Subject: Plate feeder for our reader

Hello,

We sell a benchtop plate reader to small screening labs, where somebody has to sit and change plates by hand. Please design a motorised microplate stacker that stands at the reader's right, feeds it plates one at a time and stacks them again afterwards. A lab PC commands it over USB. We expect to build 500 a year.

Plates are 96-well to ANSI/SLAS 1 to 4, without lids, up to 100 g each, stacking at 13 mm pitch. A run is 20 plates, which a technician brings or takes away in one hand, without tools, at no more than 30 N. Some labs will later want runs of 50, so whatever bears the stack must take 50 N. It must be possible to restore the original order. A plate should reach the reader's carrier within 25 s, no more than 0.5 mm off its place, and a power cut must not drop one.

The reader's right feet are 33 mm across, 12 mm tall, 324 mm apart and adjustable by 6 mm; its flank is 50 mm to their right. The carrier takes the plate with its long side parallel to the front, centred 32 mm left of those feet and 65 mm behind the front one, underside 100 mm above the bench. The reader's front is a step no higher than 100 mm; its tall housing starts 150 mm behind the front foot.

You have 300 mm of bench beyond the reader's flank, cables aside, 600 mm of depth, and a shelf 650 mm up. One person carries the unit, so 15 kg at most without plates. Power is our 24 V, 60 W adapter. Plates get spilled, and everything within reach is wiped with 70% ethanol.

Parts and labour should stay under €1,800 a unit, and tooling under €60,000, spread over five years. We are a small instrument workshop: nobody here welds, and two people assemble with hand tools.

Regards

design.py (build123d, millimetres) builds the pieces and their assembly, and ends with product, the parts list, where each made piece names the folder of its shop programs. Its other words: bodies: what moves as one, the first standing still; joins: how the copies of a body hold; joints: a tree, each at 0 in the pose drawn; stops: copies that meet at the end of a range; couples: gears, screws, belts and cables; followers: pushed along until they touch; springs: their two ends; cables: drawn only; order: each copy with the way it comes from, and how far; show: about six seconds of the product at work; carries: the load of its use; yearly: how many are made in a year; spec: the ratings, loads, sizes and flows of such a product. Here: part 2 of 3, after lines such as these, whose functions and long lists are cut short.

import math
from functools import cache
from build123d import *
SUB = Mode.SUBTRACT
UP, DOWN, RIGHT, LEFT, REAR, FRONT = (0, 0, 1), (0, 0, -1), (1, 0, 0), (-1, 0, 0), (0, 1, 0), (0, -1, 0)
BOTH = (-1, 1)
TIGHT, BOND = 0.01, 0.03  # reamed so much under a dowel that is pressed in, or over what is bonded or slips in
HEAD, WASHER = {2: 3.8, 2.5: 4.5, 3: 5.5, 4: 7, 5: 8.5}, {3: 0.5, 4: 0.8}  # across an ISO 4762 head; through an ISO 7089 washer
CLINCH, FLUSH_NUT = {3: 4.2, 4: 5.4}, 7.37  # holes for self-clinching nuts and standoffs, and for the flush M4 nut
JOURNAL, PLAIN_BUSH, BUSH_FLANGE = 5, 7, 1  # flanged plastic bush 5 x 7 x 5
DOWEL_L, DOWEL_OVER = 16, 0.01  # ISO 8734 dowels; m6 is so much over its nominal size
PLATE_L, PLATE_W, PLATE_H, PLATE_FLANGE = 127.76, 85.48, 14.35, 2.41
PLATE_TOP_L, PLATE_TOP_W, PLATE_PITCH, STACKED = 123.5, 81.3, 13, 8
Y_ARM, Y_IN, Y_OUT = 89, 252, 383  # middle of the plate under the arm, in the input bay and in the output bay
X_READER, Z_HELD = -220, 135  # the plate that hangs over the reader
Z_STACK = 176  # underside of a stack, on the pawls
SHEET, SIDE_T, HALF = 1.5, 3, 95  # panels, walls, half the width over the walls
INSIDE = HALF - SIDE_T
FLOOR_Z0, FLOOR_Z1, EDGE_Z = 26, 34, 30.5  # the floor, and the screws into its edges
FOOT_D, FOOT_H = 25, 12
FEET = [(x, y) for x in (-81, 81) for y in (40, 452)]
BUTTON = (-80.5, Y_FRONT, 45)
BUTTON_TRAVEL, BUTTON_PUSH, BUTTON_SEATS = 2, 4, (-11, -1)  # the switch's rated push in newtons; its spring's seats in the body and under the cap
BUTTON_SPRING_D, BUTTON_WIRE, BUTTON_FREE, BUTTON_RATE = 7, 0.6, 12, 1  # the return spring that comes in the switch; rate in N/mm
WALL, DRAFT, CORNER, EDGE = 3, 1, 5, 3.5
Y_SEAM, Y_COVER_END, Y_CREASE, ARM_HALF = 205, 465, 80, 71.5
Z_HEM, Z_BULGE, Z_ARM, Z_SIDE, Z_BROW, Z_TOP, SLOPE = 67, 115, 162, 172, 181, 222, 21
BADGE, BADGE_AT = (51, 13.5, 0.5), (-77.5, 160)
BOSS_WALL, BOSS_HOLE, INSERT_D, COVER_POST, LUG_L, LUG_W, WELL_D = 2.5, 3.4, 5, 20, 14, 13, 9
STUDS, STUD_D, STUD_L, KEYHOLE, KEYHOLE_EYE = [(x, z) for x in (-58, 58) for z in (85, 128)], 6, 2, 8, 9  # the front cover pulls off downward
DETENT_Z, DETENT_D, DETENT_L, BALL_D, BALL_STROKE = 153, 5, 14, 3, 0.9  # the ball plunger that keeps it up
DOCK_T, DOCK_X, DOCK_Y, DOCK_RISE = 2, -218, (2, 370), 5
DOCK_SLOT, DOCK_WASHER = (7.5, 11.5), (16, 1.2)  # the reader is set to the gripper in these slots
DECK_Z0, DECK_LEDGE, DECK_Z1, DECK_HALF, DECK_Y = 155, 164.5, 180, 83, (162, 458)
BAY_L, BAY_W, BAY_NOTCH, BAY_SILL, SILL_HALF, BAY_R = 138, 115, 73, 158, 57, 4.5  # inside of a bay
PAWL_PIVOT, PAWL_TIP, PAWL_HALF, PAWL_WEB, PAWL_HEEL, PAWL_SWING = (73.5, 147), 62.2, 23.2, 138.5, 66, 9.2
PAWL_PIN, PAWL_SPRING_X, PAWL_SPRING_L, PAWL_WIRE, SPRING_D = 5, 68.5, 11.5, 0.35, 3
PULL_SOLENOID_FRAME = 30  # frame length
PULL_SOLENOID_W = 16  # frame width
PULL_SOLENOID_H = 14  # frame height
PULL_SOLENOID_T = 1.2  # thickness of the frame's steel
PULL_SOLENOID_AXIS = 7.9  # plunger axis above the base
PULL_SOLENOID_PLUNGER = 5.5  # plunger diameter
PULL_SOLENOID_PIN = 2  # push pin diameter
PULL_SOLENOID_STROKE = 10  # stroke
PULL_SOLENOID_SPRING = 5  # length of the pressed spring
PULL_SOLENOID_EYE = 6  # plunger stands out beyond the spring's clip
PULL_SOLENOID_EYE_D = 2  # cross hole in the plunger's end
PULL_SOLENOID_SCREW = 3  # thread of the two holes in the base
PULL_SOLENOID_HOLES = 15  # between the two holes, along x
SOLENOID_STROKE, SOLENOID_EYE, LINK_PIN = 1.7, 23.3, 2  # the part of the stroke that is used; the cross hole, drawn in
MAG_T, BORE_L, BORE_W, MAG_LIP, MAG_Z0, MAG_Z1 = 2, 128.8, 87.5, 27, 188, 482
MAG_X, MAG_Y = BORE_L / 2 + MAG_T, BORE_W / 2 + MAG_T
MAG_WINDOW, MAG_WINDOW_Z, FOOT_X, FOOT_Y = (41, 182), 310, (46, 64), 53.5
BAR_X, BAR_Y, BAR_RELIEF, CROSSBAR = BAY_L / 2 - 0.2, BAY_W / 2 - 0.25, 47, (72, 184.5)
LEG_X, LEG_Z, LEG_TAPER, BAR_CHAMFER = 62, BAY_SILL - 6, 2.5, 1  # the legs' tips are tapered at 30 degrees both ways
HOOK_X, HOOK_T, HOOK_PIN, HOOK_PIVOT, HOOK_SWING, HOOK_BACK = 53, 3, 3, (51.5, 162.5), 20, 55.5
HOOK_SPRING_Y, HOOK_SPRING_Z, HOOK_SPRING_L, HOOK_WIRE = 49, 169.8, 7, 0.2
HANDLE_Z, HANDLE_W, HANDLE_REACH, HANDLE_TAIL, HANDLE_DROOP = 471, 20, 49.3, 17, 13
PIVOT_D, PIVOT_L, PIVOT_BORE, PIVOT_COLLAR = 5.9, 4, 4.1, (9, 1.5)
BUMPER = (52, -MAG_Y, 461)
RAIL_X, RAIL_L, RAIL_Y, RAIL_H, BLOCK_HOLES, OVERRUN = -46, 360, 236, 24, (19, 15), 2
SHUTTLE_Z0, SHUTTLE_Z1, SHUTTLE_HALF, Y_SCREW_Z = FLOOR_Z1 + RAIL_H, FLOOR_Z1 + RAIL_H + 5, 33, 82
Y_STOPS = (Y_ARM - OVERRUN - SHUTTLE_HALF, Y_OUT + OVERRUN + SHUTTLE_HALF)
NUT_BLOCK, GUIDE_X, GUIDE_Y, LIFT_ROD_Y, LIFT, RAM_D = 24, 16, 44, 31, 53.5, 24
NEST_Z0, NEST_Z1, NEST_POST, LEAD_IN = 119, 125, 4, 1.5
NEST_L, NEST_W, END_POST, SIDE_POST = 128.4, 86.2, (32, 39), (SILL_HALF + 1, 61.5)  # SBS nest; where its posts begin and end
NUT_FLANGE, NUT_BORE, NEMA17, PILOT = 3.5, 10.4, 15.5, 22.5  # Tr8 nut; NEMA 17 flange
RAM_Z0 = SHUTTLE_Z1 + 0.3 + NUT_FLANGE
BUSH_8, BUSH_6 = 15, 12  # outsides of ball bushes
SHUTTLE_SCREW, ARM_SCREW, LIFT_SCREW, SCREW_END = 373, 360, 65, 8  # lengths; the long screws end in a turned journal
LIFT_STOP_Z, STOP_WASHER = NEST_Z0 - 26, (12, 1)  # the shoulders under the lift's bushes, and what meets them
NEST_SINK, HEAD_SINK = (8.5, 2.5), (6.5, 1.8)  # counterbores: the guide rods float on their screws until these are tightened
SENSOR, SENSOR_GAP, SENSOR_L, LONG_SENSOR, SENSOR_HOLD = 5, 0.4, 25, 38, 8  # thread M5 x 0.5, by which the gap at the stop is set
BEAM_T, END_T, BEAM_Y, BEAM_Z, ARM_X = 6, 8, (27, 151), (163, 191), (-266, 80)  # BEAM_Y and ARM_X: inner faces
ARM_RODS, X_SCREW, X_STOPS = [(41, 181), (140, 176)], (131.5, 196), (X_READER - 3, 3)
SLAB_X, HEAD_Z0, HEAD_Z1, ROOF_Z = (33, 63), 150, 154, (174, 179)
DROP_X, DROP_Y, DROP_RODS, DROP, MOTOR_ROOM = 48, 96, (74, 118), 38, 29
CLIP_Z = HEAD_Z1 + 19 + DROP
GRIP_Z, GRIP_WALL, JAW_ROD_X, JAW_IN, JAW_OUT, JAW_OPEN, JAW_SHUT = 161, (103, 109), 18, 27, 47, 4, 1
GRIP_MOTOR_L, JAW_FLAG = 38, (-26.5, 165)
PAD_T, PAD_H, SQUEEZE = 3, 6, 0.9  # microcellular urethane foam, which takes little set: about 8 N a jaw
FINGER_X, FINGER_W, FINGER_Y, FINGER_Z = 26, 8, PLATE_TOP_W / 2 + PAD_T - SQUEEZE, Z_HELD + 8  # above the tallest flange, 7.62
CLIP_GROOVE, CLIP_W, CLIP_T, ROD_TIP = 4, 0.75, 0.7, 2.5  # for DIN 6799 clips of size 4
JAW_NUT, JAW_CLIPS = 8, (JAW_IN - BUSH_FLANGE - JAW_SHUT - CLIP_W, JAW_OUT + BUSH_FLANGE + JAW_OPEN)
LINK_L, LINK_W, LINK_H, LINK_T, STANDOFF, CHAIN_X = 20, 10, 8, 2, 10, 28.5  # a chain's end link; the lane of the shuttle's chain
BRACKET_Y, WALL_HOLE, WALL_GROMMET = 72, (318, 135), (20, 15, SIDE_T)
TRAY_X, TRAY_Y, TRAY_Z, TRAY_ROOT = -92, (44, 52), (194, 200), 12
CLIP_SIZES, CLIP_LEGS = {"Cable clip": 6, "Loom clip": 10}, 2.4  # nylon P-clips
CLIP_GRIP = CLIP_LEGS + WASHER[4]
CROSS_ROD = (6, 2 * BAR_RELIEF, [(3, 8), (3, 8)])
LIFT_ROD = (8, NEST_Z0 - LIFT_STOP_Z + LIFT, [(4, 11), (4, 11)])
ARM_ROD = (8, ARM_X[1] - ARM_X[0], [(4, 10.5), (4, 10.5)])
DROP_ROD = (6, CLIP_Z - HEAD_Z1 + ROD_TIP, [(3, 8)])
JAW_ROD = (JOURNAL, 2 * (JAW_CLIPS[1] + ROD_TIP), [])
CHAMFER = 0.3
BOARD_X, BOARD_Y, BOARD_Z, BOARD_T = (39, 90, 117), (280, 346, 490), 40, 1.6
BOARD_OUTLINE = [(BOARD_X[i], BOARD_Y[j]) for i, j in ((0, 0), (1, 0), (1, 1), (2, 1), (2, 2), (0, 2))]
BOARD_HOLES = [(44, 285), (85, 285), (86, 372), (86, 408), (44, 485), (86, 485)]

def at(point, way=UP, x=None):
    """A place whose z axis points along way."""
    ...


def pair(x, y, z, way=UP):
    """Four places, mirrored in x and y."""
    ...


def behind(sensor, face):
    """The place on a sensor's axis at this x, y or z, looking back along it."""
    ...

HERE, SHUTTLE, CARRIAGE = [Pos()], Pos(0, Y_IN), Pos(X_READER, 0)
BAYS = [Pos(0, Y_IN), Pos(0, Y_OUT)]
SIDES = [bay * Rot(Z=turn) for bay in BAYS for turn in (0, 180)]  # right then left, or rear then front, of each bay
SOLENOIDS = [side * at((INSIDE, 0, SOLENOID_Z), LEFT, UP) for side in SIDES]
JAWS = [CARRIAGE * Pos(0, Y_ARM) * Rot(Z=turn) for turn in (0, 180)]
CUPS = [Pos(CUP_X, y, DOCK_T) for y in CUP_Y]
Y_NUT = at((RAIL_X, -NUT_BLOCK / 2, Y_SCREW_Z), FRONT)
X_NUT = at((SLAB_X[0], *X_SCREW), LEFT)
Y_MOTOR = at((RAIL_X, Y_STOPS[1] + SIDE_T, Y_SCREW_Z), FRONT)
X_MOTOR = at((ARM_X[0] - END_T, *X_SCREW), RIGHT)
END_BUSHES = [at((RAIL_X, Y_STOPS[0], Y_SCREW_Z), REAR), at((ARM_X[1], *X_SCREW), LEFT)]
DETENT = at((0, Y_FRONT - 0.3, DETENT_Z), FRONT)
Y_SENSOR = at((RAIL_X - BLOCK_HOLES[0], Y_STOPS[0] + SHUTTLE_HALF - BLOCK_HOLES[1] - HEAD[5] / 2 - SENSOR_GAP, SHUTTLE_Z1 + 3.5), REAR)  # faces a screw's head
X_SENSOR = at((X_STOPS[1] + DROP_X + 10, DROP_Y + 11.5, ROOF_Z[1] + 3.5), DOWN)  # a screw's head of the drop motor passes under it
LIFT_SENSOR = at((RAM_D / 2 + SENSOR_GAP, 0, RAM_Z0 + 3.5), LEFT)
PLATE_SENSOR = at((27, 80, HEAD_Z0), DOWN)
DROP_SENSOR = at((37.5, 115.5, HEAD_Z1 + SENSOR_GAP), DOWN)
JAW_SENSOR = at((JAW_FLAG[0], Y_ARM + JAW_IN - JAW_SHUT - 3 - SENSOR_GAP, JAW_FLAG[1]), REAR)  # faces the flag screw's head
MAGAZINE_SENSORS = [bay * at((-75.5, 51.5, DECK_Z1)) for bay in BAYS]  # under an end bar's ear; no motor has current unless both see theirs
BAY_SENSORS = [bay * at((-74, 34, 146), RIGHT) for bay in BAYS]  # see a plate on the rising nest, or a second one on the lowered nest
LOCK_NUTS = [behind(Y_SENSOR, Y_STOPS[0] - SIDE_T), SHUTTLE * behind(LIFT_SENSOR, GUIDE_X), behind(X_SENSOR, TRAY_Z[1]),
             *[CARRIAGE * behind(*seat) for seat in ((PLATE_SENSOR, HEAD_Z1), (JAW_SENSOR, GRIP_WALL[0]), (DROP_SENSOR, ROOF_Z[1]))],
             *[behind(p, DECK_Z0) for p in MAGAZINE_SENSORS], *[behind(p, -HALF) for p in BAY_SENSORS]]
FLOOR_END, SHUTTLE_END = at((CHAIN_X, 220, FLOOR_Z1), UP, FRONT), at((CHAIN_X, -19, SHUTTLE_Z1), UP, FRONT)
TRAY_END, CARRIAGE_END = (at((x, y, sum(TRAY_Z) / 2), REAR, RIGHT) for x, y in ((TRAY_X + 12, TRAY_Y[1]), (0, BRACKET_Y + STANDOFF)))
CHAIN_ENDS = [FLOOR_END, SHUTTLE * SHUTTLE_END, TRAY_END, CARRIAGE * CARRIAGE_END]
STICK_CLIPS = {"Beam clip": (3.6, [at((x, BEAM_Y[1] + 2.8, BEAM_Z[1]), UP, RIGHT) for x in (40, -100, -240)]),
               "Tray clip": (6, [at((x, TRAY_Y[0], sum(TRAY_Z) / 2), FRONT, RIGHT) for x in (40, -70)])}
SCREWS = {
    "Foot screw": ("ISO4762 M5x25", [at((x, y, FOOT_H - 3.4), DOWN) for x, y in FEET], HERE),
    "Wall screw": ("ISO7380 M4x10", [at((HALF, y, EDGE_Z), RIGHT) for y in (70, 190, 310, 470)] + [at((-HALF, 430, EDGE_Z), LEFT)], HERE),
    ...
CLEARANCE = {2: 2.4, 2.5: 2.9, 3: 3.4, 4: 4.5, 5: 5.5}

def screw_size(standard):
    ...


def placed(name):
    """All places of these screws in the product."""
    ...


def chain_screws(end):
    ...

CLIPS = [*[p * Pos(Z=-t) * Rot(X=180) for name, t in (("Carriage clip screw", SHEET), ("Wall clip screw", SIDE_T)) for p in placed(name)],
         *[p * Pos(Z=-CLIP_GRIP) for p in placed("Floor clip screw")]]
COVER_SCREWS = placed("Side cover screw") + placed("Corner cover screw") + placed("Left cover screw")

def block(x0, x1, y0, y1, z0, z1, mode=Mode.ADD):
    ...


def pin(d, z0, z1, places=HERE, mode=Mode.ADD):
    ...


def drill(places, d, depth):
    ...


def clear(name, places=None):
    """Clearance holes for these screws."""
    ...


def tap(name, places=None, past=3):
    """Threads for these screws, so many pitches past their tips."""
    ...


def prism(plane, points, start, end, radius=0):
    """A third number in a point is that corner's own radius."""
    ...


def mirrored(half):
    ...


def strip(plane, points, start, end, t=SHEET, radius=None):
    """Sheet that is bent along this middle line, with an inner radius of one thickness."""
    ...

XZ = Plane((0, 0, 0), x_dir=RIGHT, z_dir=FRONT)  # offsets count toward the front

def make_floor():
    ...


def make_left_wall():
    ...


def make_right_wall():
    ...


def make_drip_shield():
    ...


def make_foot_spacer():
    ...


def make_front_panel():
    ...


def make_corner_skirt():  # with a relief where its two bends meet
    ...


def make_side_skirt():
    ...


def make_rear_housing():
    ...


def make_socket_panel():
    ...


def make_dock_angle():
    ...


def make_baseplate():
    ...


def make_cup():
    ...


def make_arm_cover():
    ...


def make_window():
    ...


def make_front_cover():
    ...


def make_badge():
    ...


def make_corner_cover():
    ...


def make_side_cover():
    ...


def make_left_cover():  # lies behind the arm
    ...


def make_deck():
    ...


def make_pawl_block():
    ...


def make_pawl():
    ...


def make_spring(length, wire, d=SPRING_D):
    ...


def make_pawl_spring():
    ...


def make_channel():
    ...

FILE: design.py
def make_end_bar():
    """Its ears stand over the deck; on a bench its legs keep the hooks clear."""
    y0, ear, knee = BORE_W / 2, DECK_Z1 + 0.5, LEG_Z + LEG_TAPER / math.tan(math.radians(30))
    half = [(LEG_X, BAY_SILL, 1.6), (LEG_X, LEG_Z), (BAR_X - LEG_TAPER, LEG_Z), (BAR_X, knee), (BAR_X, ear, 1.6), (77, ear), (77, MAG_Z0), (38, MAG_Z0), (38, Z_STACK + 4, 4.5)]
    with BuildPart() as bar:
        add(prism(XZ, mirrored(half), -y0, -BAR_Y))
        add(prism(Plane.YZ, [(BAR_Y - LEG_TAPER, LEG_Z), (BAR_Y, LEG_Z), (BAR_Y, knee)], -BAR_X, BAR_X), mode=SUB)
        add(prism(Plane.YZ, [(y0, BAY_SILL), (y0 + BAR_CHAMFER, BAY_SILL), (y0, BAY_SILL + BAR_CHAMFER)], -SILL_HALF, SILL_HALF), mode=SUB)  # leads a rising plate in
        for i in BOTH:
            block(i * SILL_HALF, i * 80, y0, BAR_RELIEF, 0, MAG_Z0, SUB)  # the nest's corner passes here
            for d, depth in ((4, 8), (HOOK_PIN + BOND, DOWEL_L + 7)):  # a set screw shuts the hook's pin in
                drill([at((i * BAR_X, *HOOK_PIVOT), (i, 0, 0))], d, depth)
        with BuildSketch(XZ.offset(-y0)), Locations(*[(i * HOOK_X, BAY_SILL) for i in BOTH]):
            SlotOverall(38, HOOK_T + 0.4, rotation=90)
        extrude(amount=y0 - HOOK_BACK, mode=SUB)
        drill([at((i * HOOK_X, HOOK_SPRING_Y, HOOK_SPRING_Z), FRONT) for i in BOTH], SPRING_D + 0.2, HOOK_SPRING_L)
        tap("Channel screw", [at((i * x, FOOT_Y, MAG_Z0 + MAG_T)) for i in BOTH for x in FOOT_X])
        clear("Crossbar screw")
    return bar.part


def make_hook():
    """About its pivot, open: toe, heel that the sill presses, tail that stops it shut, and the spring's notch."""
    outline = [(-7.4, 12.3), (-7.6, 11.4), (-5.8, 4.5), (-6.4, -4.5), (2.75, -4.1), (3.5, 0.5), (1.5, 3.5), (-1.5, 4.2), (-1.5, 5.6), (-2.5, 5.6), (-2.5, 9), (-1.5, 9), (-1.5, 10.2)]
    with BuildPart() as hook:
        add(prism(Plane.YZ, outline, -HOOK_T / 2, HOOK_T / 2))
        drill([at((HOOK_T / 2, 0, 0), RIGHT)], HOOK_PIN + 0.1, HOOK_T)
    return hook.part


def make_hook_spring():
    return make_spring(HOOK_SPRING_L, HOOK_WIRE)


def rod(d, length, threads):
    with BuildPart() as bar:
        pin(d, 0, length)
        chamfer(bar.edges().filter_by(GeomType.CIRCLE), CHAMFER)
        for place, thread in zip((at((0, 0, 0), DOWN), at((0, 0, length))), threads):
            drill([place], *thread)
    return bar.part


def make_crossbar():
    return rod(*CROSS_ROD)


def make_handle():
    """About its pivots, reaching along y."""
    x, y = MAG_X + PIVOT_COLLAR[1] + 0.15 + MAG_T / 2, HANDLE_REACH + MAG_T / 2
    with BuildPart() as handle:
        add(strip(Plane.XY, [(-x, -HANDLE_TAIL), (-x, y), (x, y), (x, -HANDLE_TAIL)], -HANDLE_W / 2, HANDLE_W / 2, MAG_T))
        fillet(handle.edges().filter_by(Axis.X).group_by(Axis.Y)[0], 3)
        drill([at((80, 0, 0), RIGHT)], PIVOT_D + 0.3, 160)
    return handle.part


def make_handle_bush():
    with BuildPart() as bush:
        pin(PIVOT_COLLAR[0], 0, PIVOT_COLLAR[1])
        pin(PIVOT_D, 0, PIVOT_L)
        pin(PIVOT_BORE, 0, PIVOT_L, mode=SUB)
    return bush.part


# ---------------------------------------------------------------- shuttle and lift

def bracket(y, way, left, right, top):
    y, z = y + way * SIDE_T / 2, FLOOR_Z1 + SIDE_T / 2
    with BuildPart() as angle:
        add(strip(Plane.YZ, [(y, top), (y, z), (y + way * 26, z)], RAIL_X - left, RAIL_X + right, SIDE_T))
        clear("Bracket screw")
    return angle.part


def make_bearing_bracket():
    with BuildPart() as angle:
        add(bracket(Y_STOPS[0], -1, 26, 18, Y_SCREW_Z + 12))
        drill(END_BUSHES[:1], PLAIN_BUSH, SIDE_T)
        drill([Y_SENSOR], SENSOR, SENSOR_L)
    return angle.part


def make_motor_bracket():
    with BuildPart() as angle:
        add(bracket(Y_STOPS[1], 1, 22, 22, Y_SCREW_Z + 22))
        drill([Y_MOTOR * Pos(Z=SIDE_T)], PILOT, SIDE_T)
        clear("Shuttle motor screw")
    return angle.part


def make_shuttle_plate():
    with BuildPart() as plate:
        block(RAIL_X - 26, 0, -SHUTTLE_HALF, SHUTTLE_HALF, SHUTTLE_Z0, SHUTTLE_Z1)
        block(-22, 22, -GUIDE_Y - 2, GUIDE_Y + 2, SHUTTLE_Z0, SHUTTLE_Z1)
        block(0, CHAIN_X + LINK_W / 2, *[SHUTTLE_END.position.Y + j * (LINK_L / 2 + 1) for j in BOTH], SHUTTLE_Z0, SHUTTLE_Z1)  # carries the chain's end
        fillet(plate.edges().filter_by(Axis.Z), 2)
        tap("Chain screw", chain_screws(SHUTTLE_END))
        drill([at((0, 0, SHUTTLE_Z1))], PILOT, 5)
        drill([at((0, j * LIFT_ROD_Y, SHUTTLE_Z1)) for j in BOTH], STOP_WASHER[0] + 1, 5)
        for name in ("Shuttle screw", "Nut block screw", "Lift motor screw", "Guide screw"):
            clear(name)
    return plate.part


def make_nut_block():
    with BuildPart() as body:
        block(RAIL_X - NUT_BLOCK / 2, RAIL_X + NUT_BLOCK / 2, -NUT_BLOCK / 2, NUT_BLOCK / 2, SHUTTLE_Z1, Y_SCREW_Z + 11)
        drill([Y_NUT], NUT_BORE, NUT_BLOCK)
        tap("Nut block screw")
        tap("Shuttle nut screw")
    return body.part


def make_lift_guide():
    rods = [at((0, j * LIFT_ROD_Y, NEST_Z0)) for j in BOTH]
    with BuildPart() as guide:
        block(-GUIDE_X, GUIDE_X, -GUIDE_Y, GUIDE_Y, SHUTTLE_Z1, NEST_Z0)
        drill([at((0, 0, NEST_Z0))], RAM_D + 1, 60)
        drill(rods, BUSH_8 + BOND, 24)  # seats of the ball bushes
        drill(rods, 9, 60)
        drill([at((0, j * LIFT_ROD_Y, LIFT_STOP_Z)) for j in BOTH], STOP_WASHER[0] + 1, 60)
        drill([LIFT_SENSOR * Pos(Z=2)], SENSOR, 8)
        tap("Guide screw")
    return guide.part


def make_ram():
    with BuildPart() as ram:
        pin(RAM_D, RAM_Z0, NEST_Z0)
        pin(NUT_BORE, RAM_Z0, NEST_Z0, mode=SUB)
        tap("Lift nut screw")
        tap("Ram screw")
    return ram.part


def make_lift_rod():
    return rod(*LIFT_ROD)


def make_nest():
    x, y, top = NEST_L / 2, NEST_W / 2, NEST_Z1 + NEST_POST
    with BuildPart() as nest:
        with BuildSketch(Plane.XY.offset(NEST_Z0)):
            Rectangle(2 * x + 6.6, 2 * y + 6.6)
            with Locations((-x - 6, 0), (x + 6, 0)):
                RectangleRounded(20, 2 * END_POST[0], 4, mode=SUB)  # passes the pawls
            with Locations((0, -y - 9), (0, y + 9)):
                RectangleRounded(2 * SIDE_POST[0], 20, 3, mode=SUB)  # passes sills and hooks
        extrude(amount=NEST_Z1 - NEST_Z0)
        for i in BOTH:  # two posts at each corner, with lead-ins of 45 degrees
            for j in BOTH:
                add(prism(XZ, [(i * u, z) for u, z in post(x, top)], *[j * v for v in END_POST]))
                add(prism(Plane.YZ, [(j * u, z) for u, z in post(y, top)], *[i * v for v in SIDE_POST]))
        drill([at((0, 0, NEST_Z0), DOWN)], 9, NEST_Z1 - NEST_Z0 - 1.5)  # takes the lead screw's tip; blind, so that no spill gets in
        drill([at((0, j * LIFT_ROD_Y, NEST_Z1)) for j in BOTH], *NEST_SINK)
        clear("Ram screw")
        clear("Nest screw")
    return nest.part


def post(inner, top):
    return [(inner, NEST_Z1), (inner + 3.3, NEST_Z1), (inner + 3.3, top), (inner + LEAD_IN, top), (inner, top - LEAD_IN)]


# ---------------------------------------------------------------- arm, carriage and gripper

def beam(y0, y1):
    (z0, z1), x0, x1 = BEAM_Z, ARM_X[0] - END_T, ARM_X[1] + END_T
    legs = [(-INSIDE, z0), (-INSIDE, 120), (-72, 120), (-72, 146), (72, 146), (72, 120), (INSIDE, 120), (INSIDE, z0)]
    with BuildPart() as plate:
        add(prism(XZ, [(x0, z0), *legs, (x1, z0), (x1, z1), (x0, z1)], -y0, -y1))
        tap("Beam screw")
        clear("End plate screw")
    return plate.part


def make_front_beam():
    with BuildPart() as plate:
        add(beam(BEAM_Y[0] - BEAM_T, BEAM_Y[0]))
        tap("Front panel screw")
        drill([DETENT], DETENT_D, DETENT_L)
    return plate.part


THUMB_SCREW = at((0, Y_ARM + ARM_HALF - 0.3, 183), REAR)


def make_rear_beam():
    with BuildPart() as plate:
        add(beam(BEAM_Y[1], BEAM_Y[1] + BEAM_T))
        drill([THUMB_SCREW], 4, 12)
        tap("Stop screw")
    return plate.part


def end_plate(x0, x1, *top):
    """top: its upper corners, from the rear to the front."""
    y0, y1 = BEAM_Y
    with BuildPart() as plate:
        add(prism(Plane.YZ, [(y0, 195), (y0, BEAM_Z[0]), (y1, BEAM_Z[0]), (y1, Z_TOP - WALL), *top], x0, x1))
        tap("End plate screw")
        clear("Arm rod screw")
    return plate.part


def make_end_plate():
    with BuildPart() as plate:
        add(end_plate(ARM_X[1], ARM_X[1] + END_T, (84, Z_TOP - WALL)))
        drill(END_BUSHES[1:], PLAIN_BUSH, END_T)
        for name in ("Arm rod setting screw", "Tray screw", "Corner top screw"):
            clear(name)
    return plate.part


def make_motor_plate():
    with BuildPart() as plate:  # the cable bracket passes through its gap
        add(end_plate(ARM_X[0] - END_T, ARM_X[0], (108, Z_TOP - WALL), (108, 172, 2), (56, 172, 2), (56, 195)))
        drill([X_MOTOR * Pos(Z=END_T)], PILOT, END_T)
        clear("Arm motor screw")
    return plate.part


def make_arm_rod():
    return rod(*ARM_ROD)


def make_carriage():
    y0, y1, roof, r = BEAM_Y[0] + 1, BEAM_Y[1] - 1, ROOF_Z[1], 4.5
    outline = [(y0, 170), (64, 170, r), (64, HEAD_Z1), (128, HEAD_Z1), (128, 165, r), (y1, 165), (y1, 208), (124.5, 208), (124.5, roof, r), (66, roof, r), (66, 191), (y0, 191)]
    with BuildPart() as slab:
        add(prism(Plane.YZ, outline, *SLAB_X))
        block(*SLAB_X, DROP_Y - MOTOR_ROOM / 2, DROP_Y + MOTOR_ROOM / 2, HEAD_Z1, ROOF_Z[0], SUB)
        drill([at((SLAB_X[0], y, z), LEFT) for y, z in ARM_RODS], BUSH_8 + BOND, 30)
        drill([at((DROP_X, y, HEAD_Z1), DOWN) for y in DROP_RODS], BUSH_6 + BOND, 32)
        drill([at((DROP_X, DROP_Y, roof))], PILOT, 6)
        drill([X_NUT], NUT_BORE, 30)
        drill([behind(DROP_SENSOR, roof)], SENSOR, SENSOR_HOLD)
        drill([DROP_SENSOR * Pos(Z=SENSOR_GAP)], CLEARANCE[SENSOR], roof - HEAD_Z1 - SENSOR_HOLD)
        clear("Drop motor screw")
        tap("Arm nut screw")
        tap("Cable bracket screw")
    return slab.part


def make_cable_bracket():
    x, y = SLAB_X[0] - SHEET / 2, BRACKET_Y + SHEET / 2
    with BuildPart() as plate:
        add(strip(Plane.XY, [(-50, y), (x, y), (x, 52)], 174, 205.5))
        block(18, SLAB_X[1], 0, 100, 191, Z_TOP, SUB)
        fillet(plate.edges().filter_by(Axis.Y).group_by(Axis.X)[0], 4)
        clear("Cable bracket screw")
        clear("Carriage clip screw")
        drill(chain_screws(CARRIAGE_END), CLINCH[3], LINK_T + STANDOFF)
    return plate.part


def make_cable_tray():
    """Its bar backs the arm's chain; its wing holds the carriage's sensor."""
    x, y, _ = X_SENSOR.position
    root, wing = ARM_X[1] - TRAY_ROOT, (y - TRAY_ROOT / 2, y + TRAY_ROOT / 2)
    outline = [(TRAY_X, TRAY_Y[0], 2), (ARM_X[1], TRAY_Y[0]), (ARM_X[1], wing[1]), (x - 5, wing[1], 2), (x - 5, wing[0], 2),
               (root, wing[0], 4.5), (root, TRAY_Y[1], 4.5), (TRAY_X, TRAY_Y[1], 2)]
    with BuildPart() as tray:
        add(prism(Plane.XY, outline, *TRAY_Z))
        drill([X_SENSOR], SENSOR, SENSOR_L)
        tap("Tray screw")
        tap("Chain screw", chain_screws(TRAY_END), past=8)
    return tray.part


def grooved(sizes, *heights):
    """A rod with grooves for clips."""
    with BuildPart() as bar:
        add(rod(*sizes))
        for z in heights:
            pin(sizes[0], z, z + CLIP_W, mode=SUB)
            pin(CLIP_GROOVE, z, z + CLIP_W)
    return bar.part


def make_drop_rod():
    return grooved(DROP_ROD, CLIP_Z - HEAD_Z1)


def make_gripper_head():
    (y0, y1), left = GRIP_WALL, JAW_FLAG[0] - 6
    with BuildPart() as head:
        add(prism(Plane.XY, [(left, y0), (22, y0, 4.5), (22, 66), (60, 66), (60, 126), (34, 126), (34, y1, 4.5), (left, y1)], HEAD_Z0, HEAD_Z1))
        block(left, 25, y0, y1, HEAD_Z1, GRIP_Z + 12)
        drill([at((0, y1, GRIP_Z), REAR)], 15.5, y1 - y0)  # NEMA 8 flange
        drill([at((i * JAW_ROD_X, y1, GRIP_Z), REAR) for i in BOTH], JOURNAL + BOND, y1 - y0)
        drill([at((DROP_X, DROP_Y, HEAD_Z1))], 3, 4)
        drill([PLATE_SENSOR, JAW_SENSOR], SENSOR, 10)
        drill([at((DROP_X, y, HEAD_Z0), DOWN) for y in DROP_RODS], *HEAD_SINK)
        clear("Grip motor screw")
        clear("Drop rod screw")
    return head.part


def make_jaw_rod():
    """Bonded into the head. Its upper half guides a jaw between two clips; its lower half keeps the other jaw from turning."""
    return grooved(JAW_ROD, *[JAW_ROD[1] / 2 + y for y in JAW_CLIPS])


def make_jaw():
    half, top = FINGER_X + FINGER_W / 2, GRIP_Z + 8
    with BuildPart() as jaw:
        block(-half, half, JAW_IN, FINGER_Y, HEAD_Z0, top)
        add(prism(XZ, mirrored([(half - FINGER_W, HEAD_Z0, 4.5), (half - FINGER_W, FINGER_Z), (half, FINGER_Z), (half, top)]), -FINGER_Y, -JAW_OUT))
        drill([at((0, JAW_OUT, GRIP_Z), REAR)], JAW_NUT + 0.1, JAW_OUT - JAW_IN)
        for i, d in zip(BOTH, (PLAIN_BUSH, JOURNAL + 0.2)):  # one rod guides in two bushes, the other keeps the jaw from turning
            drill([at((i * JAW_ROD_X, JAW_OUT, GRIP_Z), REAR)], d, JAW_OUT - JAW_IN)
        tap("Flag screw", past=4)
    return jaw.part


def make_pad():
    with BuildPart() as pad:
        block(-FINGER_W / 2, FINGER_W / 2, -PAD_H / 2, PAD_H / 2, 0, PAD_T)
    return pad.part


def make_board():
    with BuildPart() as board:
        add(prism(Plane.XY, BOARD_OUTLINE, 0, BOARD_T))
        drill([at((x, y, BOARD_T)) for x, y in BOARD_HOLES], 3.2, BOARD_T)
    return board.part


# ---------------------------------------------------------------- bought parts

@cache
def make_screw(standard):
    kind, d, length = screw_size(standard)
    with BuildPart() as screw:
        pin(d, -length, 0)
        if kind == "ISO10642":
            Cone(0, 1.12 * d, 1.12 * d, align=(Align.CENTER, Align.CENTER, Align.MAX))
            top = 0
        elif kind == "ISO4026":
            top = 0
        elif kind == "ISO4762":
            top = d
            pin(HEAD[d], 0, top)
        else:
            top = 0.55 * d if kind == "ISO7380" else 3.1
            pin(1.9 * d, 0, top)
            fillet(screw.edges().group_by(Axis.Z)[-1], 0.8 * top)
        with BuildSketch(Plane.XY.offset(top)):
            RegularPolygon((0.25 if kind == "ISO4026" else 0.32) * d, 6, major_radius=False)
        extrude(amount=-0.4 * d, mode=SUB)
    return screw.part


def screws(name):
    return [place * make_screw(SCREWS[name][0]) for place in placed(name)]


def turned(bore, *steps):
    """A round part from steps of diameter, from and to."""
    with BuildPart() as part:
        for step in steps:
            pin(*step)
        if bore:
            pin(bore, -500, 500, mode=SUB)
    return part.part


def make_e_clip():
    with BuildPart() as clip:
        add(turned(CLIP_GROOVE, (9, 0, CLIP_T)))
        block(-9, 0, -0.45 * CLIP_GROOVE, 0.45 * CLIP_GROOVE, 0, CLIP_T, SUB)
    return clip.part


def make_hexagon(flats, height, bore, shank=None):
    with BuildPart() as nut:
        with BuildSketch():
            RegularPolygon(flats / 2, 6, major_radius=False)
        extrude(amount=height)
        if shank:
            pin(*shank)
        if bore:
            pin(bore, -5, height, mode=SUB)
    return nut.part


def make_stepper(side, length, half, thread, pilot, bore):
    """Flange on z = 0, body below."""
    with BuildPart() as motor:
        block(-side / 2, side / 2, -side / 2, side / 2, -length, 0)
        chamfer(motor.edges().filter_by(Axis.Z), side / 16)
        pin(pilot, 0, 2)
        pin(bore, -length, 2, mode=SUB)
        drill(pair(half, half, 0), thread, 4.5)
    return motor.part


def make_lead_screw(motor, length):
    """From inside a motor of this length to its journal."""
    return turned(0, (8, 2 - motor, length - SCREW_END), (JOURNAL, 0, length))


def make_cover_post():
    with BuildPart() as post:
        add(make_hexagon(7, COVER_POST, 0, (4, -6, 0)))
        drill([Pos(Z=COVER_POST)], 4, 9)
    return post.part


def make_detent():
    with BuildPart() as body:
        pin(DETENT_D, -DETENT_L, 0)
        pin(BALL_D + 0.1, -0.6 * DETENT_L, 0, mode=SUB)
        with BuildSketch(Plane.XY.offset(-DETENT_L)):
            RegularPolygon(1.25, 6, major_radius=False)
        extrude(amount=2, mode=SUB)
    return body.part


def make_detent_ball():
    with BuildPart() as ball, Locations((0, 0, BALL_STROKE - BALL_D / 2)):
        Sphere(BALL_D / 2)
    return ball.part


def make_chain_end():
    with BuildPart() as link:
        block(-LINK_L / 2, LINK_L / 2, -LINK_W / 2, LINK_W / 2, 0, LINK_H)
        block(-LINK_L / 2, LINK_L / 2, -3.5, 3.5, LINK_T, LINK_H, SUB)
        clear("Chain screw")
    return link.part


def make_grommet(hole, bore, panel):
    """A flange on one side, a barb on the other."""
    return turned(bore, (hole, -panel, 0), (hole + 4, 0, 2), (hole + 2, -panel - 2, -panel))


def make_lead_nut():
    """Its flange seats on z = 0; the barrel points down."""
    with BuildPart() as nut:
        add(turned(8, (NUT_BORE - 0.2, -10, NUT_FLANGE + 1.5), (22, 0, NUT_FLANGE)))
        with PolarLocations(8, 4):
            Hole(1.75, 10)
    return nut.part


def make_rail():
    with BuildPart() as rail:
        add(prism(XZ, [(-7.5, 0), (7.5, 0), (7.5, 7), (5.5, 9), (7.5, 12), (7.5, 15), (-7.5, 15), (-7.5, 12), (-5.5, 9), (-7.5, 7)], -RAIL_L / 2, RAIL_L / 2))
        with Locations((0, 0, 15)), GridLocations(1, 60, 1, 6):
            CounterBoreHole(2.25, 3.75, 5.3)
    return rail.part


def make_rail_block():
    with BuildPart() as carriage:
        block(-16, 16, -30.7, 30.7, 4.3, RAIL_H - 0.5)
        block(-23.5, 23.5, -19.7, 19.7, RAIL_H - 8.9, RAIL_H)
        add(prism(XZ, [(-7.6, 0), (7.6, 0), (7.6, 7), (5.7, 9), (7.6, 11.9), (7.6, 15.1), (-7.6, 15.1), (-7.6, 11.9), (-5.7, 9), (-7.6, 7)], -31, 31), mode=SUB)
        drill(pair(*BLOCK_HOLES, RAIL_H), 5, 8.9)
    return carriage.part

def make_pull_solenoid_frame():
    with BuildPart() as frame:
        Box(PULL_SOLENOID_FRAME, PULL_SOLENOID_W, PULL_SOLENOID_T, align=(Align.CENTER, Align.CENTER, Align.MIN))
        for x, side in ((-PULL_SOLENOID_FRAME / 2, Align.MIN), (PULL_SOLENOID_FRAME / 2, Align.MAX)):
            with Locations((x, 0, 0)):
                Box(PULL_SOLENOID_T, PULL_SOLENOID_W, PULL_SOLENOID_H, align=(side, Align.CENTER, Align.MIN))
        with Locations((-PULL_SOLENOID_HOLES / 2, 0, 0), (PULL_SOLENOID_HOLES / 2, 0, 0)):
            Cylinder(PULL_SOLENOID_SCREW / 2, 3 * PULL_SOLENOID_T, mode=Mode.SUBTRACT)
        with Locations(Location((-PULL_SOLENOID_FRAME / 2, 0, PULL_SOLENOID_AXIS), (0, 90, 0))):
            Cylinder(PULL_SOLENOID_PLUNGER / 2, 0.3 * PULL_SOLENOID_FRAME, align=(Align.CENTER, Align.CENTER, Align.MIN))  # fixed core, which the plunger meets
            Cylinder(PULL_SOLENOID_PIN / 2 + 0.1, PULL_SOLENOID_FRAME, mode=Mode.SUBTRACT)
        with Locations(Location((PULL_SOLENOID_FRAME / 2, 0, PULL_SOLENOID_AXIS), (0, 90, 0))):
            Cylinder(PULL_SOLENOID_PLUNGER / 2 + 0.1, 4 * PULL_SOLENOID_T, mode=Mode.SUBTRACT)
    return frame.part


def make_pull_solenoid_coil():
    inside, across = PULL_SOLENOID_FRAME - 2 * PULL_SOLENOID_T, 2 * (PULL_SOLENOID_H - PULL_SOLENOID_AXIS)
    with BuildPart() as coil:
        with Locations(Location((0, 0, PULL_SOLENOID_AXIS), (0, 90, 0))):
            Cylinder(across / 2 - 0.4, inside)
            with Locations((0, 0, 0.5 - inside / 2), (0, 0, inside / 2 - 0.5)):
                Box(across, PULL_SOLENOID_W - 0.5, 1)  # the bobbin's ends
            Cylinder(PULL_SOLENOID_PLUNGER / 2 + 0.1, inside, mode=Mode.SUBTRACT)
        with Locations(*[Location((x, 0.3 * PULL_SOLENOID_W, PULL_SOLENOID_H - 2), (-90, 0, 0)) for x in (inside / 2 - 1.5, inside / 2 - 3.5)]):
            Cylinder(0.6, 20 + 0.2 * PULL_SOLENOID_W, align=(Align.CENTER, Align.CENTER, Align.MIN))  # stubs of the leads
    return coil.part


def make_pull_solenoid_plunger():
    clip = PULL_SOLENOID_FRAME / 2 + PULL_SOLENOID_SPRING
    with BuildPart() as plunger:
        with Locations(Location((-0.2 * PULL_SOLENOID_FRAME, 0, PULL_SOLENOID_AXIS), (0, 90, 0))):
            Cylinder(PULL_SOLENOID_PLUNGER / 2, 0.2 * PULL_SOLENOID_FRAME + clip + PULL_SOLENOID_EYE, align=(Align.CENTER, Align.CENTER, Align.MIN))
            Cylinder(PULL_SOLENOID_PIN / 2, 0.3 * PULL_SOLENOID_FRAME + PULL_SOLENOID_STROKE + 1, align=(Align.CENTER, Align.CENTER, Align.MAX))  # push pin
        with Locations(Location((clip, 0, PULL_SOLENOID_AXIS), (0, 90, 0))):
            Cylinder(PULL_SOLENOID_PLUNGER / 2 + 1.6, 0.6, align=(Align.CENTER, Align.CENTER, Align.MIN))  # clip that holds the spring
        with Locations((clip + PULL_SOLENOID_EYE, 0, PULL_SOLENOID_AXIS)):
            Box(PULL_SOLENOID_EYE - 1, 0.3 * PULL_SOLENOID_PLUNGER, PULL_SOLENOID_PLUNGER, align=(Align.MAX, Align.CENTER, Align.CENTER), mode=Mode.SUBTRACT)  # slot for the link
        with Locations(Location((clip + PULL_SOLENOID_EYE / 2 + 0.3, 0, PULL_SOLENOID_AXIS), (90, 0, 0))):
            Cylinder(PULL_SOLENOID_EYE_D / 2, PULL_SOLENOID_PLUNGER, mode=Mode.SUBTRACT)
    return plunger.part


def make_thumb_screw():
    with BuildPart() as screw:
        add(turned(0, (4, -8, 0), (8, 0, 6), (16, 6, 9.5)))
        with PolarLocations(8.2, 24):
            Cylinder(0.6, 20, mode=SUB)
    return screw.part


def make_bumper():
    with BuildPart() as bumper:
        pin(12, 0, 3.5)
        fillet(bumper.edges().group_by(Axis.Z)[-1], 1.5)
    return bumper.part


def make_cable_clip(d):
    loop = [at((d / 2 + 8, 0, (d + CLIP_LEGS) / 2), REAR)]
    with BuildPart() as clip:
        block(-5, d / 2 + 8, -5, 5, 0, CLIP_LEGS)
        pin(d + CLIP_LEGS, -5, 5, loop)
        pin(d, -5, 5, loop, SUB)
        pin(4.4, 0, CLIP_LEGS, mode=SUB)
    return clip.part


def make_stick_clip(d):
    loop = [at((0, 0, d / 2 + 1), RIGHT)]
    with BuildPart() as clip:
        block(-6, 6, -2.5, 2.5, 0, 1)
        pin(d + 1.6, -3, 3, loop)
        pin(d, -3, 3, loop, SUB)
    return clip.part


def stick_clips(name):
    return [place * make_stick_clip(STICK_CLIPS[name][0]) for place in STICK_CLIPS[name][1]]


def make_microplate():  # 96 wells at 9, with plain bottoms
    with BuildPart() as plate:
        with BuildSketch():
            RectangleRounded(PLATE_L, PLATE_W, 3.18)
        extrude(amount=PLATE_FLANGE)
        block(-11, 11, -PLATE_W / 2, PLATE_W / 2, 0, 7)  # interrupted flange
        with BuildSketch():
            RectangleRounded(PLATE_TOP_L, PLATE_TOP_W, 2)
        extrude(amount=PLATE_H)
        with BuildSketch():
            RectangleRounded(PLATE_TOP_L + 0.8, PLATE_TOP_W + 0.8, 2)
        extrude(amount=PLATE_H - PLATE_PITCH, mode=SUB)  # takes the top of the plate below
        with BuildSketch(Plane.XY.offset(PLATE_H)), GridLocations(9, 9, 12, 8):
            Circle(3.45)
        extrude(amount=-10.9, mode=SUB)
    return plate.part


if __name__ == "__main__":
    sensor, long_sensor, lead_nut, plate = turned(0, (SENSOR, -SENSOR_L, 0)), turned(0, (SENSOR, -LONG_SENSOR, 0)), make_lead_nut(), make_microplate()
    plain_bush, jaw_nut = turned(JOURNAL + 0.05, (PLAIN_BUSH, -4, 0), (11, 0, BUSH_FLANGE)), at((0, JAW_IN, GRIP_Z), REAR) * turned(4, (JAW_NUT, 0, 10))
    clinch_nut, spacer = Rot(X=180) * turned(4, (CLINCH[4], -0.9, 0), (7.9, 0, 2)), turned(4.3, (STUD_D, -STUD_L, 0))
    bush_8, bush_6, washer_4 = turned(8, (BUSH_8, 0, 24)), turned(6, (BUSH_6, 0, 19)), turned(4.3, (9, 0, WASHER[4]))
    hooks = [side * Pos(i * HOOK_X) for side in SIDES for i in BOTH]
    drop_rods = [CARRIAGE * Pos(DROP_X, y) for y in DROP_RODS]
    lift_rods = [SHUTTLE * Pos(0, j * LIFT_ROD_Y) for j in BOTH]
    grip_motor = CARRIAGE * at((0, GRIP_WALL[0], GRIP_Z), REAR)
    drop_motor = CARRIAGE * Pos(DROP_X, DROP_Y, ROOF_Z[0])
    assembly = Compound(children=[
        Pos() * make_floor(),  # Floor-1
        Pos() * make_left_wall(),  # Left wall-1
        Pos() * make_right_wall(),  # Right wall-1
        *[p * Pos(Z=-WALL - SIDE_T) * clinch_nut for p in COVER_SCREWS],  # Cover nut
        *[Pos(x, y, FOOT_H) * make_foot_spacer() for x, y in FEET],  # Foot spacer
        *[Pos(x, y) * (turned(5.3, (FOOT_D, 0, FOOT_H)) - turned(0, (11, 0, FOOT_H - 3.4))) for x, y in FEET],  # Foot
        Pos() * make_front_panel(),  # Front panel-1
        *[p * Pos(Z=-SHEET) * spacer for p in placed("Front panel screw")],  # Panel spacer
        Pos() * make_corner_skirt(),  # Corner skirt-1
        Pos() * make_side_skirt(),  # Side skirt-1
        Pos() * make_rear_housing(),  # Rear housing-1
        Pos() * make_socket_panel(),  # Socket panel-1
        *[p * Pos(Z=-2 * SHEET) * Rot(X=180) * turned(3, (CLINCH[3], -0.9, 0), (6.3, 0, 1.5)) for p in placed("Socket panel screw")],  # Housing nut
        at(BUTTON, FRONT) * (turned(0, (16, -28, 0), (21, 0, 2.5)) - turned(0, (14.2, BUTTON_SEATS[1] - BUTTON_TRAVEL, 3), (BUTTON_SPRING_D + 0.4, *BUTTON_SEATS))),  # Power button-1
        at(BUTTON, FRONT) * turned(0, (14, BUTTON_SEATS[1], 6)),  # Power button cap-1
        at(BUTTON, FRONT) * Pos(Z=BUTTON_SEATS[0]) * make_spring(BUTTON_SEATS[1] - BUTTON_SEATS[0], BUTTON_WIRE, BUTTON_SPRING_D),  # Power button spring-1
        Pos(BUTTON) * Pos(Y=SHEET) * Rot(X=-90) * make_hexagon(19, 3, 16),  # Power button nut-1
        Pos() * make_dock_angle(),  # Dock angle-1
        Pos() * make_baseplate(),  # Baseplate-1
        *[p * turned(4.3, (DOCK_WASHER[0], -DOCK_WASHER[1], 0)) for p in placed("Dock screw")],  # Dock washer
        *[p * Pos(Z=-DOCK_WASHER[1] - 2 * DOCK_T) * clinch_nut for p in placed("Dock screw")],  # Dock nut
        *[p * make_cup() for p in CUPS],  # Cup
        Pos() * make_arm_cover(),  # Arm cover-1
        Pos() * make_window(),  # Window-1
        THUMB_SCREW * make_thumb_screw(),  # Thumb screw-1
        Pos() * make_front_cover(),  # Front cover-1
        *[p * spacer for p in placed("Front cover screw")],  # Stud sleeve
        DETENT * make_detent(),  # Detent-1
        DETENT * make_detent_ball(),  # Detent ball-1
        Pos(BADGE_AT[0], BADGE[2], BADGE_AT[1]) * Rot(X=90) * make_badge(),  # Badge-1
        Pos() * make_corner_cover(),  # Corner cover-1
        *[p * Pos(Z=-END_T - COVER_POST) * turned(4, (INSERT_D, -6, 0)) for p in placed("Corner top screw")],  # Cover insert
        *[p * Pos(Z=-END_T - COVER_POST) * make_cover_post() for p in placed("Corner top screw")],  # Cover post
        Pos() * make_side_cover(),  # Side cover-1
        Pos() * make_left_cover(),  # Left cover-1
        Pos(Z=BOARD_Z) * make_board(),  # Board-1
        *[Pos(x, y) * turned(3.2, (6, FLOOR_Z1, BOARD_Z)) for x, y in BOARD_HOLES],  # Board spacer
        Pos() * make_drip_shield(),  # Drip shield-1
        Pos() * make_deck(),  # Deck-1
        *[p * long_sensor for p in MAGAZINE_SENSORS],  # Magazine sensor
        *[p * sensor for p in BAY_SENSORS],  # Bay sensor
        *[p * make_pawl_block() for p in SIDES],  # Pawl block
        *[p * make_pawl() for p in SIDES],  # Pawl
        *[p * at((PAWL_PIVOT[0], j * 27.5, PAWL_PIVOT[1]), (0, j, 0)) * turned(0, (PAWL_PIN + DOWEL_OVER, -DOWEL_L, 0)) for p in SIDES for j in BOTH],  # Pawl pin
        *[p * Pos(PAWL_SPRING_X, 0, PAWL_WEB) * make_pawl_spring() for p in SIDES],  # Pawl spring
        *[p * make_pull_solenoid_frame() for p in SOLENOIDS],  # Solenoid
        *[p * make_pull_solenoid_coil() for p in SOLENOIDS],  # Solenoid coil
        *[p * Pos(SOLENOID_STROKE) * make_pull_solenoid_plunger() for p in SOLENOIDS],  # Plunger
        *[p * at((SOLENOID_EYE + SOLENOID_STROKE, -8, PULL_SOLENOID_AXIS), REAR) * turned(0, (LINK_PIN, 0, 16)) for p in SOLENOIDS],  # Link pin
        *[p * Pos(Z=-WASHER[3]) * turned(3.2, (7, 0, WASHER[3])) for p in placed("Solenoid screw")],  # Solenoid washer
        Pos(RAIL_X, RAIL_Y, FLOOR_Z1) * make_rail(),  # Rail-1
        SHUTTLE * Pos(RAIL_X, 0, FLOOR_Z1) * make_rail_block(),  # Rail block-1
        Pos() * make_bearing_bracket(),  # Bearing bracket-1
        Pos() * make_motor_bracket(),  # Motor bracket-1
        Y_MOTOR * make_stepper(42.3, 48, NEMA17, 3, 22, 8.1),  # Shuttle motor-1
        Y_MOTOR * make_lead_screw(48, SHUTTLE_SCREW),  # Shuttle lead screw-1
        *[p * plain_bush for p in END_BUSHES],  # End bush
        Y_SENSOR * sensor,  # Home sensor-1
        SHUTTLE * LIFT_SENSOR * sensor,  # Home sensor-2
        X_SENSOR * sensor,  # Home sensor-3
        CARRIAGE * JAW_SENSOR * sensor,  # Home sensor-4
        CARRIAGE * DROP_SENSOR * long_sensor,  # Drop sensor-1
        *[p * make_hexagon(8, 2.5, SENSOR) for p in LOCK_NUTS],  # Sensor nut
        SHUTTLE * make_shuttle_plate(),  # Shuttle plate-1
        SHUTTLE * make_nut_block(),  # Nut block-1
        SHUTTLE * Y_NUT * lead_nut,  # Shuttle nut-1
        SHUTTLE * Pos(Z=SHUTTLE_Z0) * make_stepper(42.3, 23, NEMA17, 3, 22, 8.1),  # Lift motor-1
        SHUTTLE * Pos(Z=SHUTTLE_Z0) * turned(0, (8, -21, LIFT_SCREW)),  # Lift lead screw-1
        SHUTTLE * make_lift_guide(),  # Lift guide-1
        *[p * Pos(Z=NEST_Z0 - 24) * bush_8 for p in lift_rods],  # Lift bush
        SHUTTLE * at((0, 0, RAM_Z0), DOWN) * lead_nut,  # Lift nut-1
        SHUTTLE * make_ram(),  # Ram-1
        *[p * Pos(Z=LIFT_STOP_Z - LIFT) * make_lift_rod() for p in lift_rods],  # Lift rod
        *[p * turned(4.3, (STOP_WASHER[0], -STOP_WASHER[1], 0)) for p in placed("Lift stop screw")],  # Lift stop washer
        SHUTTLE * make_nest(),  # Nest-1
        Pos() * make_front_beam(),  # Front beam-1
        Pos() * make_rear_beam(),  # Rear beam-1
        Pos() * make_end_plate(),  # End plate-1
        Pos() * make_motor_plate(),  # Motor plate-1
        at((-HALF, *WALL_HOLE), LEFT) * make_grommet(*WALL_GROMMET),  # Wall grommet-1
        *[at((ARM_X[0], y, z), RIGHT) * make_arm_rod() for y, z in ARM_RODS],  # Arm rod
        X_MOTOR * make_stepper(42.3, 34, NEMA17, 3, 22, 8.1),  # Arm motor-1
        X_MOTOR * make_lead_screw(34, ARM_SCREW),  # Arm lead screw-1
        CARRIAGE * make_carriage(),  # Carriage-1
        CARRIAGE * X_NUT * lead_nut,  # Arm nut-1
        *[CARRIAGE * at((SLAB_X[0] + 3, y, z), RIGHT) * bush_8 for y, z in ARM_RODS],  # Arm bush
        CARRIAGE * make_cable_bracket(),  # Cable bracket-1
        Pos() * make_cable_tray(),  # Cable tray-1
        *[p * make_chain_end() for p in CHAIN_ENDS],  # Chain end
        *[p * Pos(Z=-LINK_T - STANDOFF) * turned(3, (CLINCH[3], 0, STANDOFF)) for p in chain_screws(CHAIN_ENDS[3])],  # Chain standoff
        *stick_clips("Beam clip"),  # Beam clip
        *stick_clips("Tray clip"),  # Tray clip
        CLIPS[0] * make_cable_clip(CLIP_SIZES["Cable clip"]),  # Cable clip-1
        *[p * make_cable_clip(CLIP_SIZES["Loom clip"]) for p in CLIPS[1:]],  # Loom clip
        *[p * Pos(Z=CLIP_LEGS) * washer_4 for p in CLIPS],  # Clip washer
        *[p * Pos(Z=CLIP_GRIP) * make_hexagon(7, 3.2, 4) for p in CLIPS[:2]],  # Clip nut
        drop_motor * make_stepper(28, 20, 11.5, 2.5, 22, 5.1),  # Drop motor-1
        drop_motor * turned(0, (5, -20, 40), (3, -23.5, -20)),  # Drop screw-1
        *[p * Pos(Z=HEAD_Z1) * bush_6 for p in drop_rods],  # Drop bush
        *[p * Pos(Z=HEAD_Z1) * make_drop_rod() for p in drop_rods],  # Drop rod
        *[p * Pos(Z=CLIP_Z) * make_e_clip() for p in drop_rods],  # Drop clip
        CARRIAGE * make_gripper_head(),  # Gripper head-1
        CARRIAGE * PLATE_SENSOR * sensor,  # Plate sensor-1
        grip_motor * make_stepper(20, GRIP_MOTOR_L, 8, 2, 15, 4.1),  # Grip motor-1
        grip_motor * turned(0, (4, -14 - JAW_OUT, JAW_OUT - 14)),  # Grip screw-1
        *[p * at((-JAW_ROD_X, -JAW_ROD[1] / 2, GRIP_Z), REAR) * make_jaw_rod() for p in JAWS],  # Jaw rod
        *[p * make_jaw() for p in JAWS],  # Jaw
        *[p * at((-JAW_ROD_X, y, GRIP_Z), way) * plain_bush for p in JAWS for y, way in ((JAW_IN, FRONT), (JAW_OUT, REAR))],  # Jaw bush
        JAWS[0] * jaw_nut,  # Jaw nut-1
        JAWS[1] * jaw_nut,  # Left-hand jaw nut-1
        *[p * Pos(i * FINGER_X, FINGER_Y, FINGER_Z + PAD_H / 2) * Rot(X=90) * make_pad() for p in JAWS for i in BOTH],  # Pad
        *[p * Pos(-JAW_ROD_X, y, GRIP_Z) * Rot(X=-90) * Rot(Z=-90) * make_e_clip() for p in JAWS for y in (JAW_CLIPS[0] + CLIP_W - CLIP_T, JAW_CLIPS[1])],  # Jaw clip
        *[p * make_channel() for p in SIDES],  # Channel
        *[p * make_end_bar() for p in SIDES],  # End bar
        *[p * at((CROSSBAR[0], -BAR_RELIEF, CROSSBAR[1]), REAR) * make_crossbar() for p in SIDES],  # Crossbar
        *[p * Pos(0, *HOOK_PIVOT) * make_hook() for p in hooks],  # Hook
        *[p * at((0, HOOK_SPRING_Y, HOOK_SPRING_Z), REAR) * make_hook_spring() for p in hooks],  # Hook spring
        *[p * Pos(Z=-5) * turned(0, (HOOK_PIN, -DOWEL_L, 0)) for p in placed("Hook screw")],  # Hook pin
        *[p * Pos(Z=HANDLE_Z) * Rot(X=-HANDLE_DROOP) * make_handle() for p in BAYS],  # Handle
        *[p * at((MAG_X, 0, HANDLE_Z), RIGHT) * make_handle_bush() for p in SIDES],  # Handle bush
        *[p * at((BORE_L / 2, 0, HANDLE_Z), LEFT) * make_hexagon(7.9, 0.1, 4, (FLUSH_NUT, -1.9, 0)) for p in SIDES],  # Handle nut
        *[p * at(BUMPER, FRONT) * make_bumper() for p in BAYS],  # Bumper
        *[Pos(0, Y_IN, Z_STACK + i * PLATE_PITCH) * plate for i in range(STACKED)],  # Microplate
        Pos(X_READER, Y_ARM, Z_HELD) * plate,  # Microplate-9
        *screws("Foot screw"),  # Foot screw
        *screws("Wall screw"),  # Wall screw
        *screws("Angle screw"),  # Angle screw
        *screws("Dock screw"),  # Dock screw
        *screws("Cup screw"),  # Cup screw
        *screws("Rail screw"),  # Rail screw
        *screws("Bracket screw"),  # Bracket screw
        *screws("Shuttle motor screw"),  # Shuttle motor screw
        *screws("Board screw"),  # Board screw
        *screws("Shield screw"),  # Shield screw
        *screws("Solenoid screw"),  # Solenoid screw
        *screws("Deck screw"),  # Deck screw
        *screws("Pawl block screw"),  # Pawl block screw
        *screws("Pawl set screw"),  # Pawl set screw
        *screws("Beam screw"),  # Beam screw
        *screws("End plate screw"),  # End plate screw
        *screws("Arm rod screw"),  # Arm rod screw
        *screws("Arm rod setting screw"),  # Arm rod setting screw
        *screws("Arm motor screw"),  # Arm motor screw
        *screws("Stop screw"),  # Stop screw
        *screws("Panel screw"),  # Panel screw
        *screws("Housing top screw"),  # Housing top screw
        *screws("Housing rear screw"),  # Housing rear screw
        *screws("Socket panel screw"),  # Socket panel screw
        *screws("Front cover screw"),  # Front cover screw
        *screws("Front panel screw"),  # Front panel screw
        *screws("Corner cover screw"),  # Corner cover screw
        *screws("Corner top screw"),  # Corner top screw
        *screws("Side cover screw"),  # Side cover screw
        *screws("Left cover screw"),  # Left cover screw
        *screws("Shuttle screw"),  # Shuttle screw
        *screws("Nut block screw"),  # Nut block screw
        *screws("Shuttle nut screw"),  # Shuttle nut screw
        *screws("Lift motor screw"),  # Lift motor screw
        *screws("Guide screw"),  # Guide screw
        *screws("Lift nut screw"),  # Lift nut screw
        *screws("Ram screw"),  # Ram screw
        *screws("Nest screw"),  # Nest screw
        *screws("Lift stop screw"),  # Lift stop screw
        *screws("Arm nut screw"),  # Arm nut screw
        *screws("Drop motor screw"),  # Drop motor screw
        *screws("Cable bracket screw"),  # Cable bracket screw
        *screws("Carriage clip screw"),  # Carriage clip screw
        *screws("Wall clip screw"),  # Wall clip screw
        *screws("Floor clip screw"),  # Floor clip screw
        *screws("Chain screw"),  # Chain screw
        *screws("Tray screw"),  # Tray screw
        *screws("Drop rod screw"),  # Drop rod screw
        *screws("Flag screw"),  # Flag screw
        *screws("Grip motor screw"),  # Grip motor screw
        *screws("Channel screw"),  # Channel screw
        *screws("Crossbar screw"),  # Crossbar screw
        *screws("Hook screw"),  # Hook screw
        *screws("Handle screw"),  # Handle screw
    ])


# ---------------------------------------------------------------- product

COUNT = {**{name: len(placed(name)) for name in SCREWS}, **{name: len(places) for name, (_, places) in STICK_CLIPS.items()},
         "Microplate": STACKED + 1, "Board spacer": len(BOARD_HOLES), "Cover nut": len(COVER_SCREWS),
         **dict.fromkeys(("Hook", "Hook spring", "Hook pin", "Pawl pin", "Solenoid washer"), 8),
         **dict.fromkeys(("Foot", "Foot spacer", "Pawl", "Pawl block", "Pawl spring", "Solenoid", "Solenoid coil", "Plunger", "Link pin", "Pad", "Jaw bush", "Jaw clip", "Channel",
                          "End bar", "Crossbar", "Handle bush", "Handle nut", "Stud sleeve"), 4),
         **dict.fromkeys(("Housing nut", "Dock washer", "Dock nut", "Cup", "Panel spacer", "Lift bush", "Lift rod", "Lift stop washer", "Arm rod", "Arm bush", "Chain standoff",
                          "Drop bush", "Drop rod", "Drop clip", "Jaw rod", "Jaw", "Handle", "Bumper"), 2)}


def copies(*names, part=0, of=1):
    """The copies of these pieces, or one of so many equal shares of them."""
    return [f"{name}-{part * n + k + 1}" for name in names for n in [COUNT.get(name, 1) // of] for k in range(n)]


def made(material, finish, *names):
    return {name: {"folder": name.lower().replace(" ", "_"), "material": material, "finish": finish} for name in names}


def bought(what, material, finish, grams, threads=(), **more):
    return {"bought": what, "material": material, "finish": finish, "grams": grams, "threads": list(threads), **more}
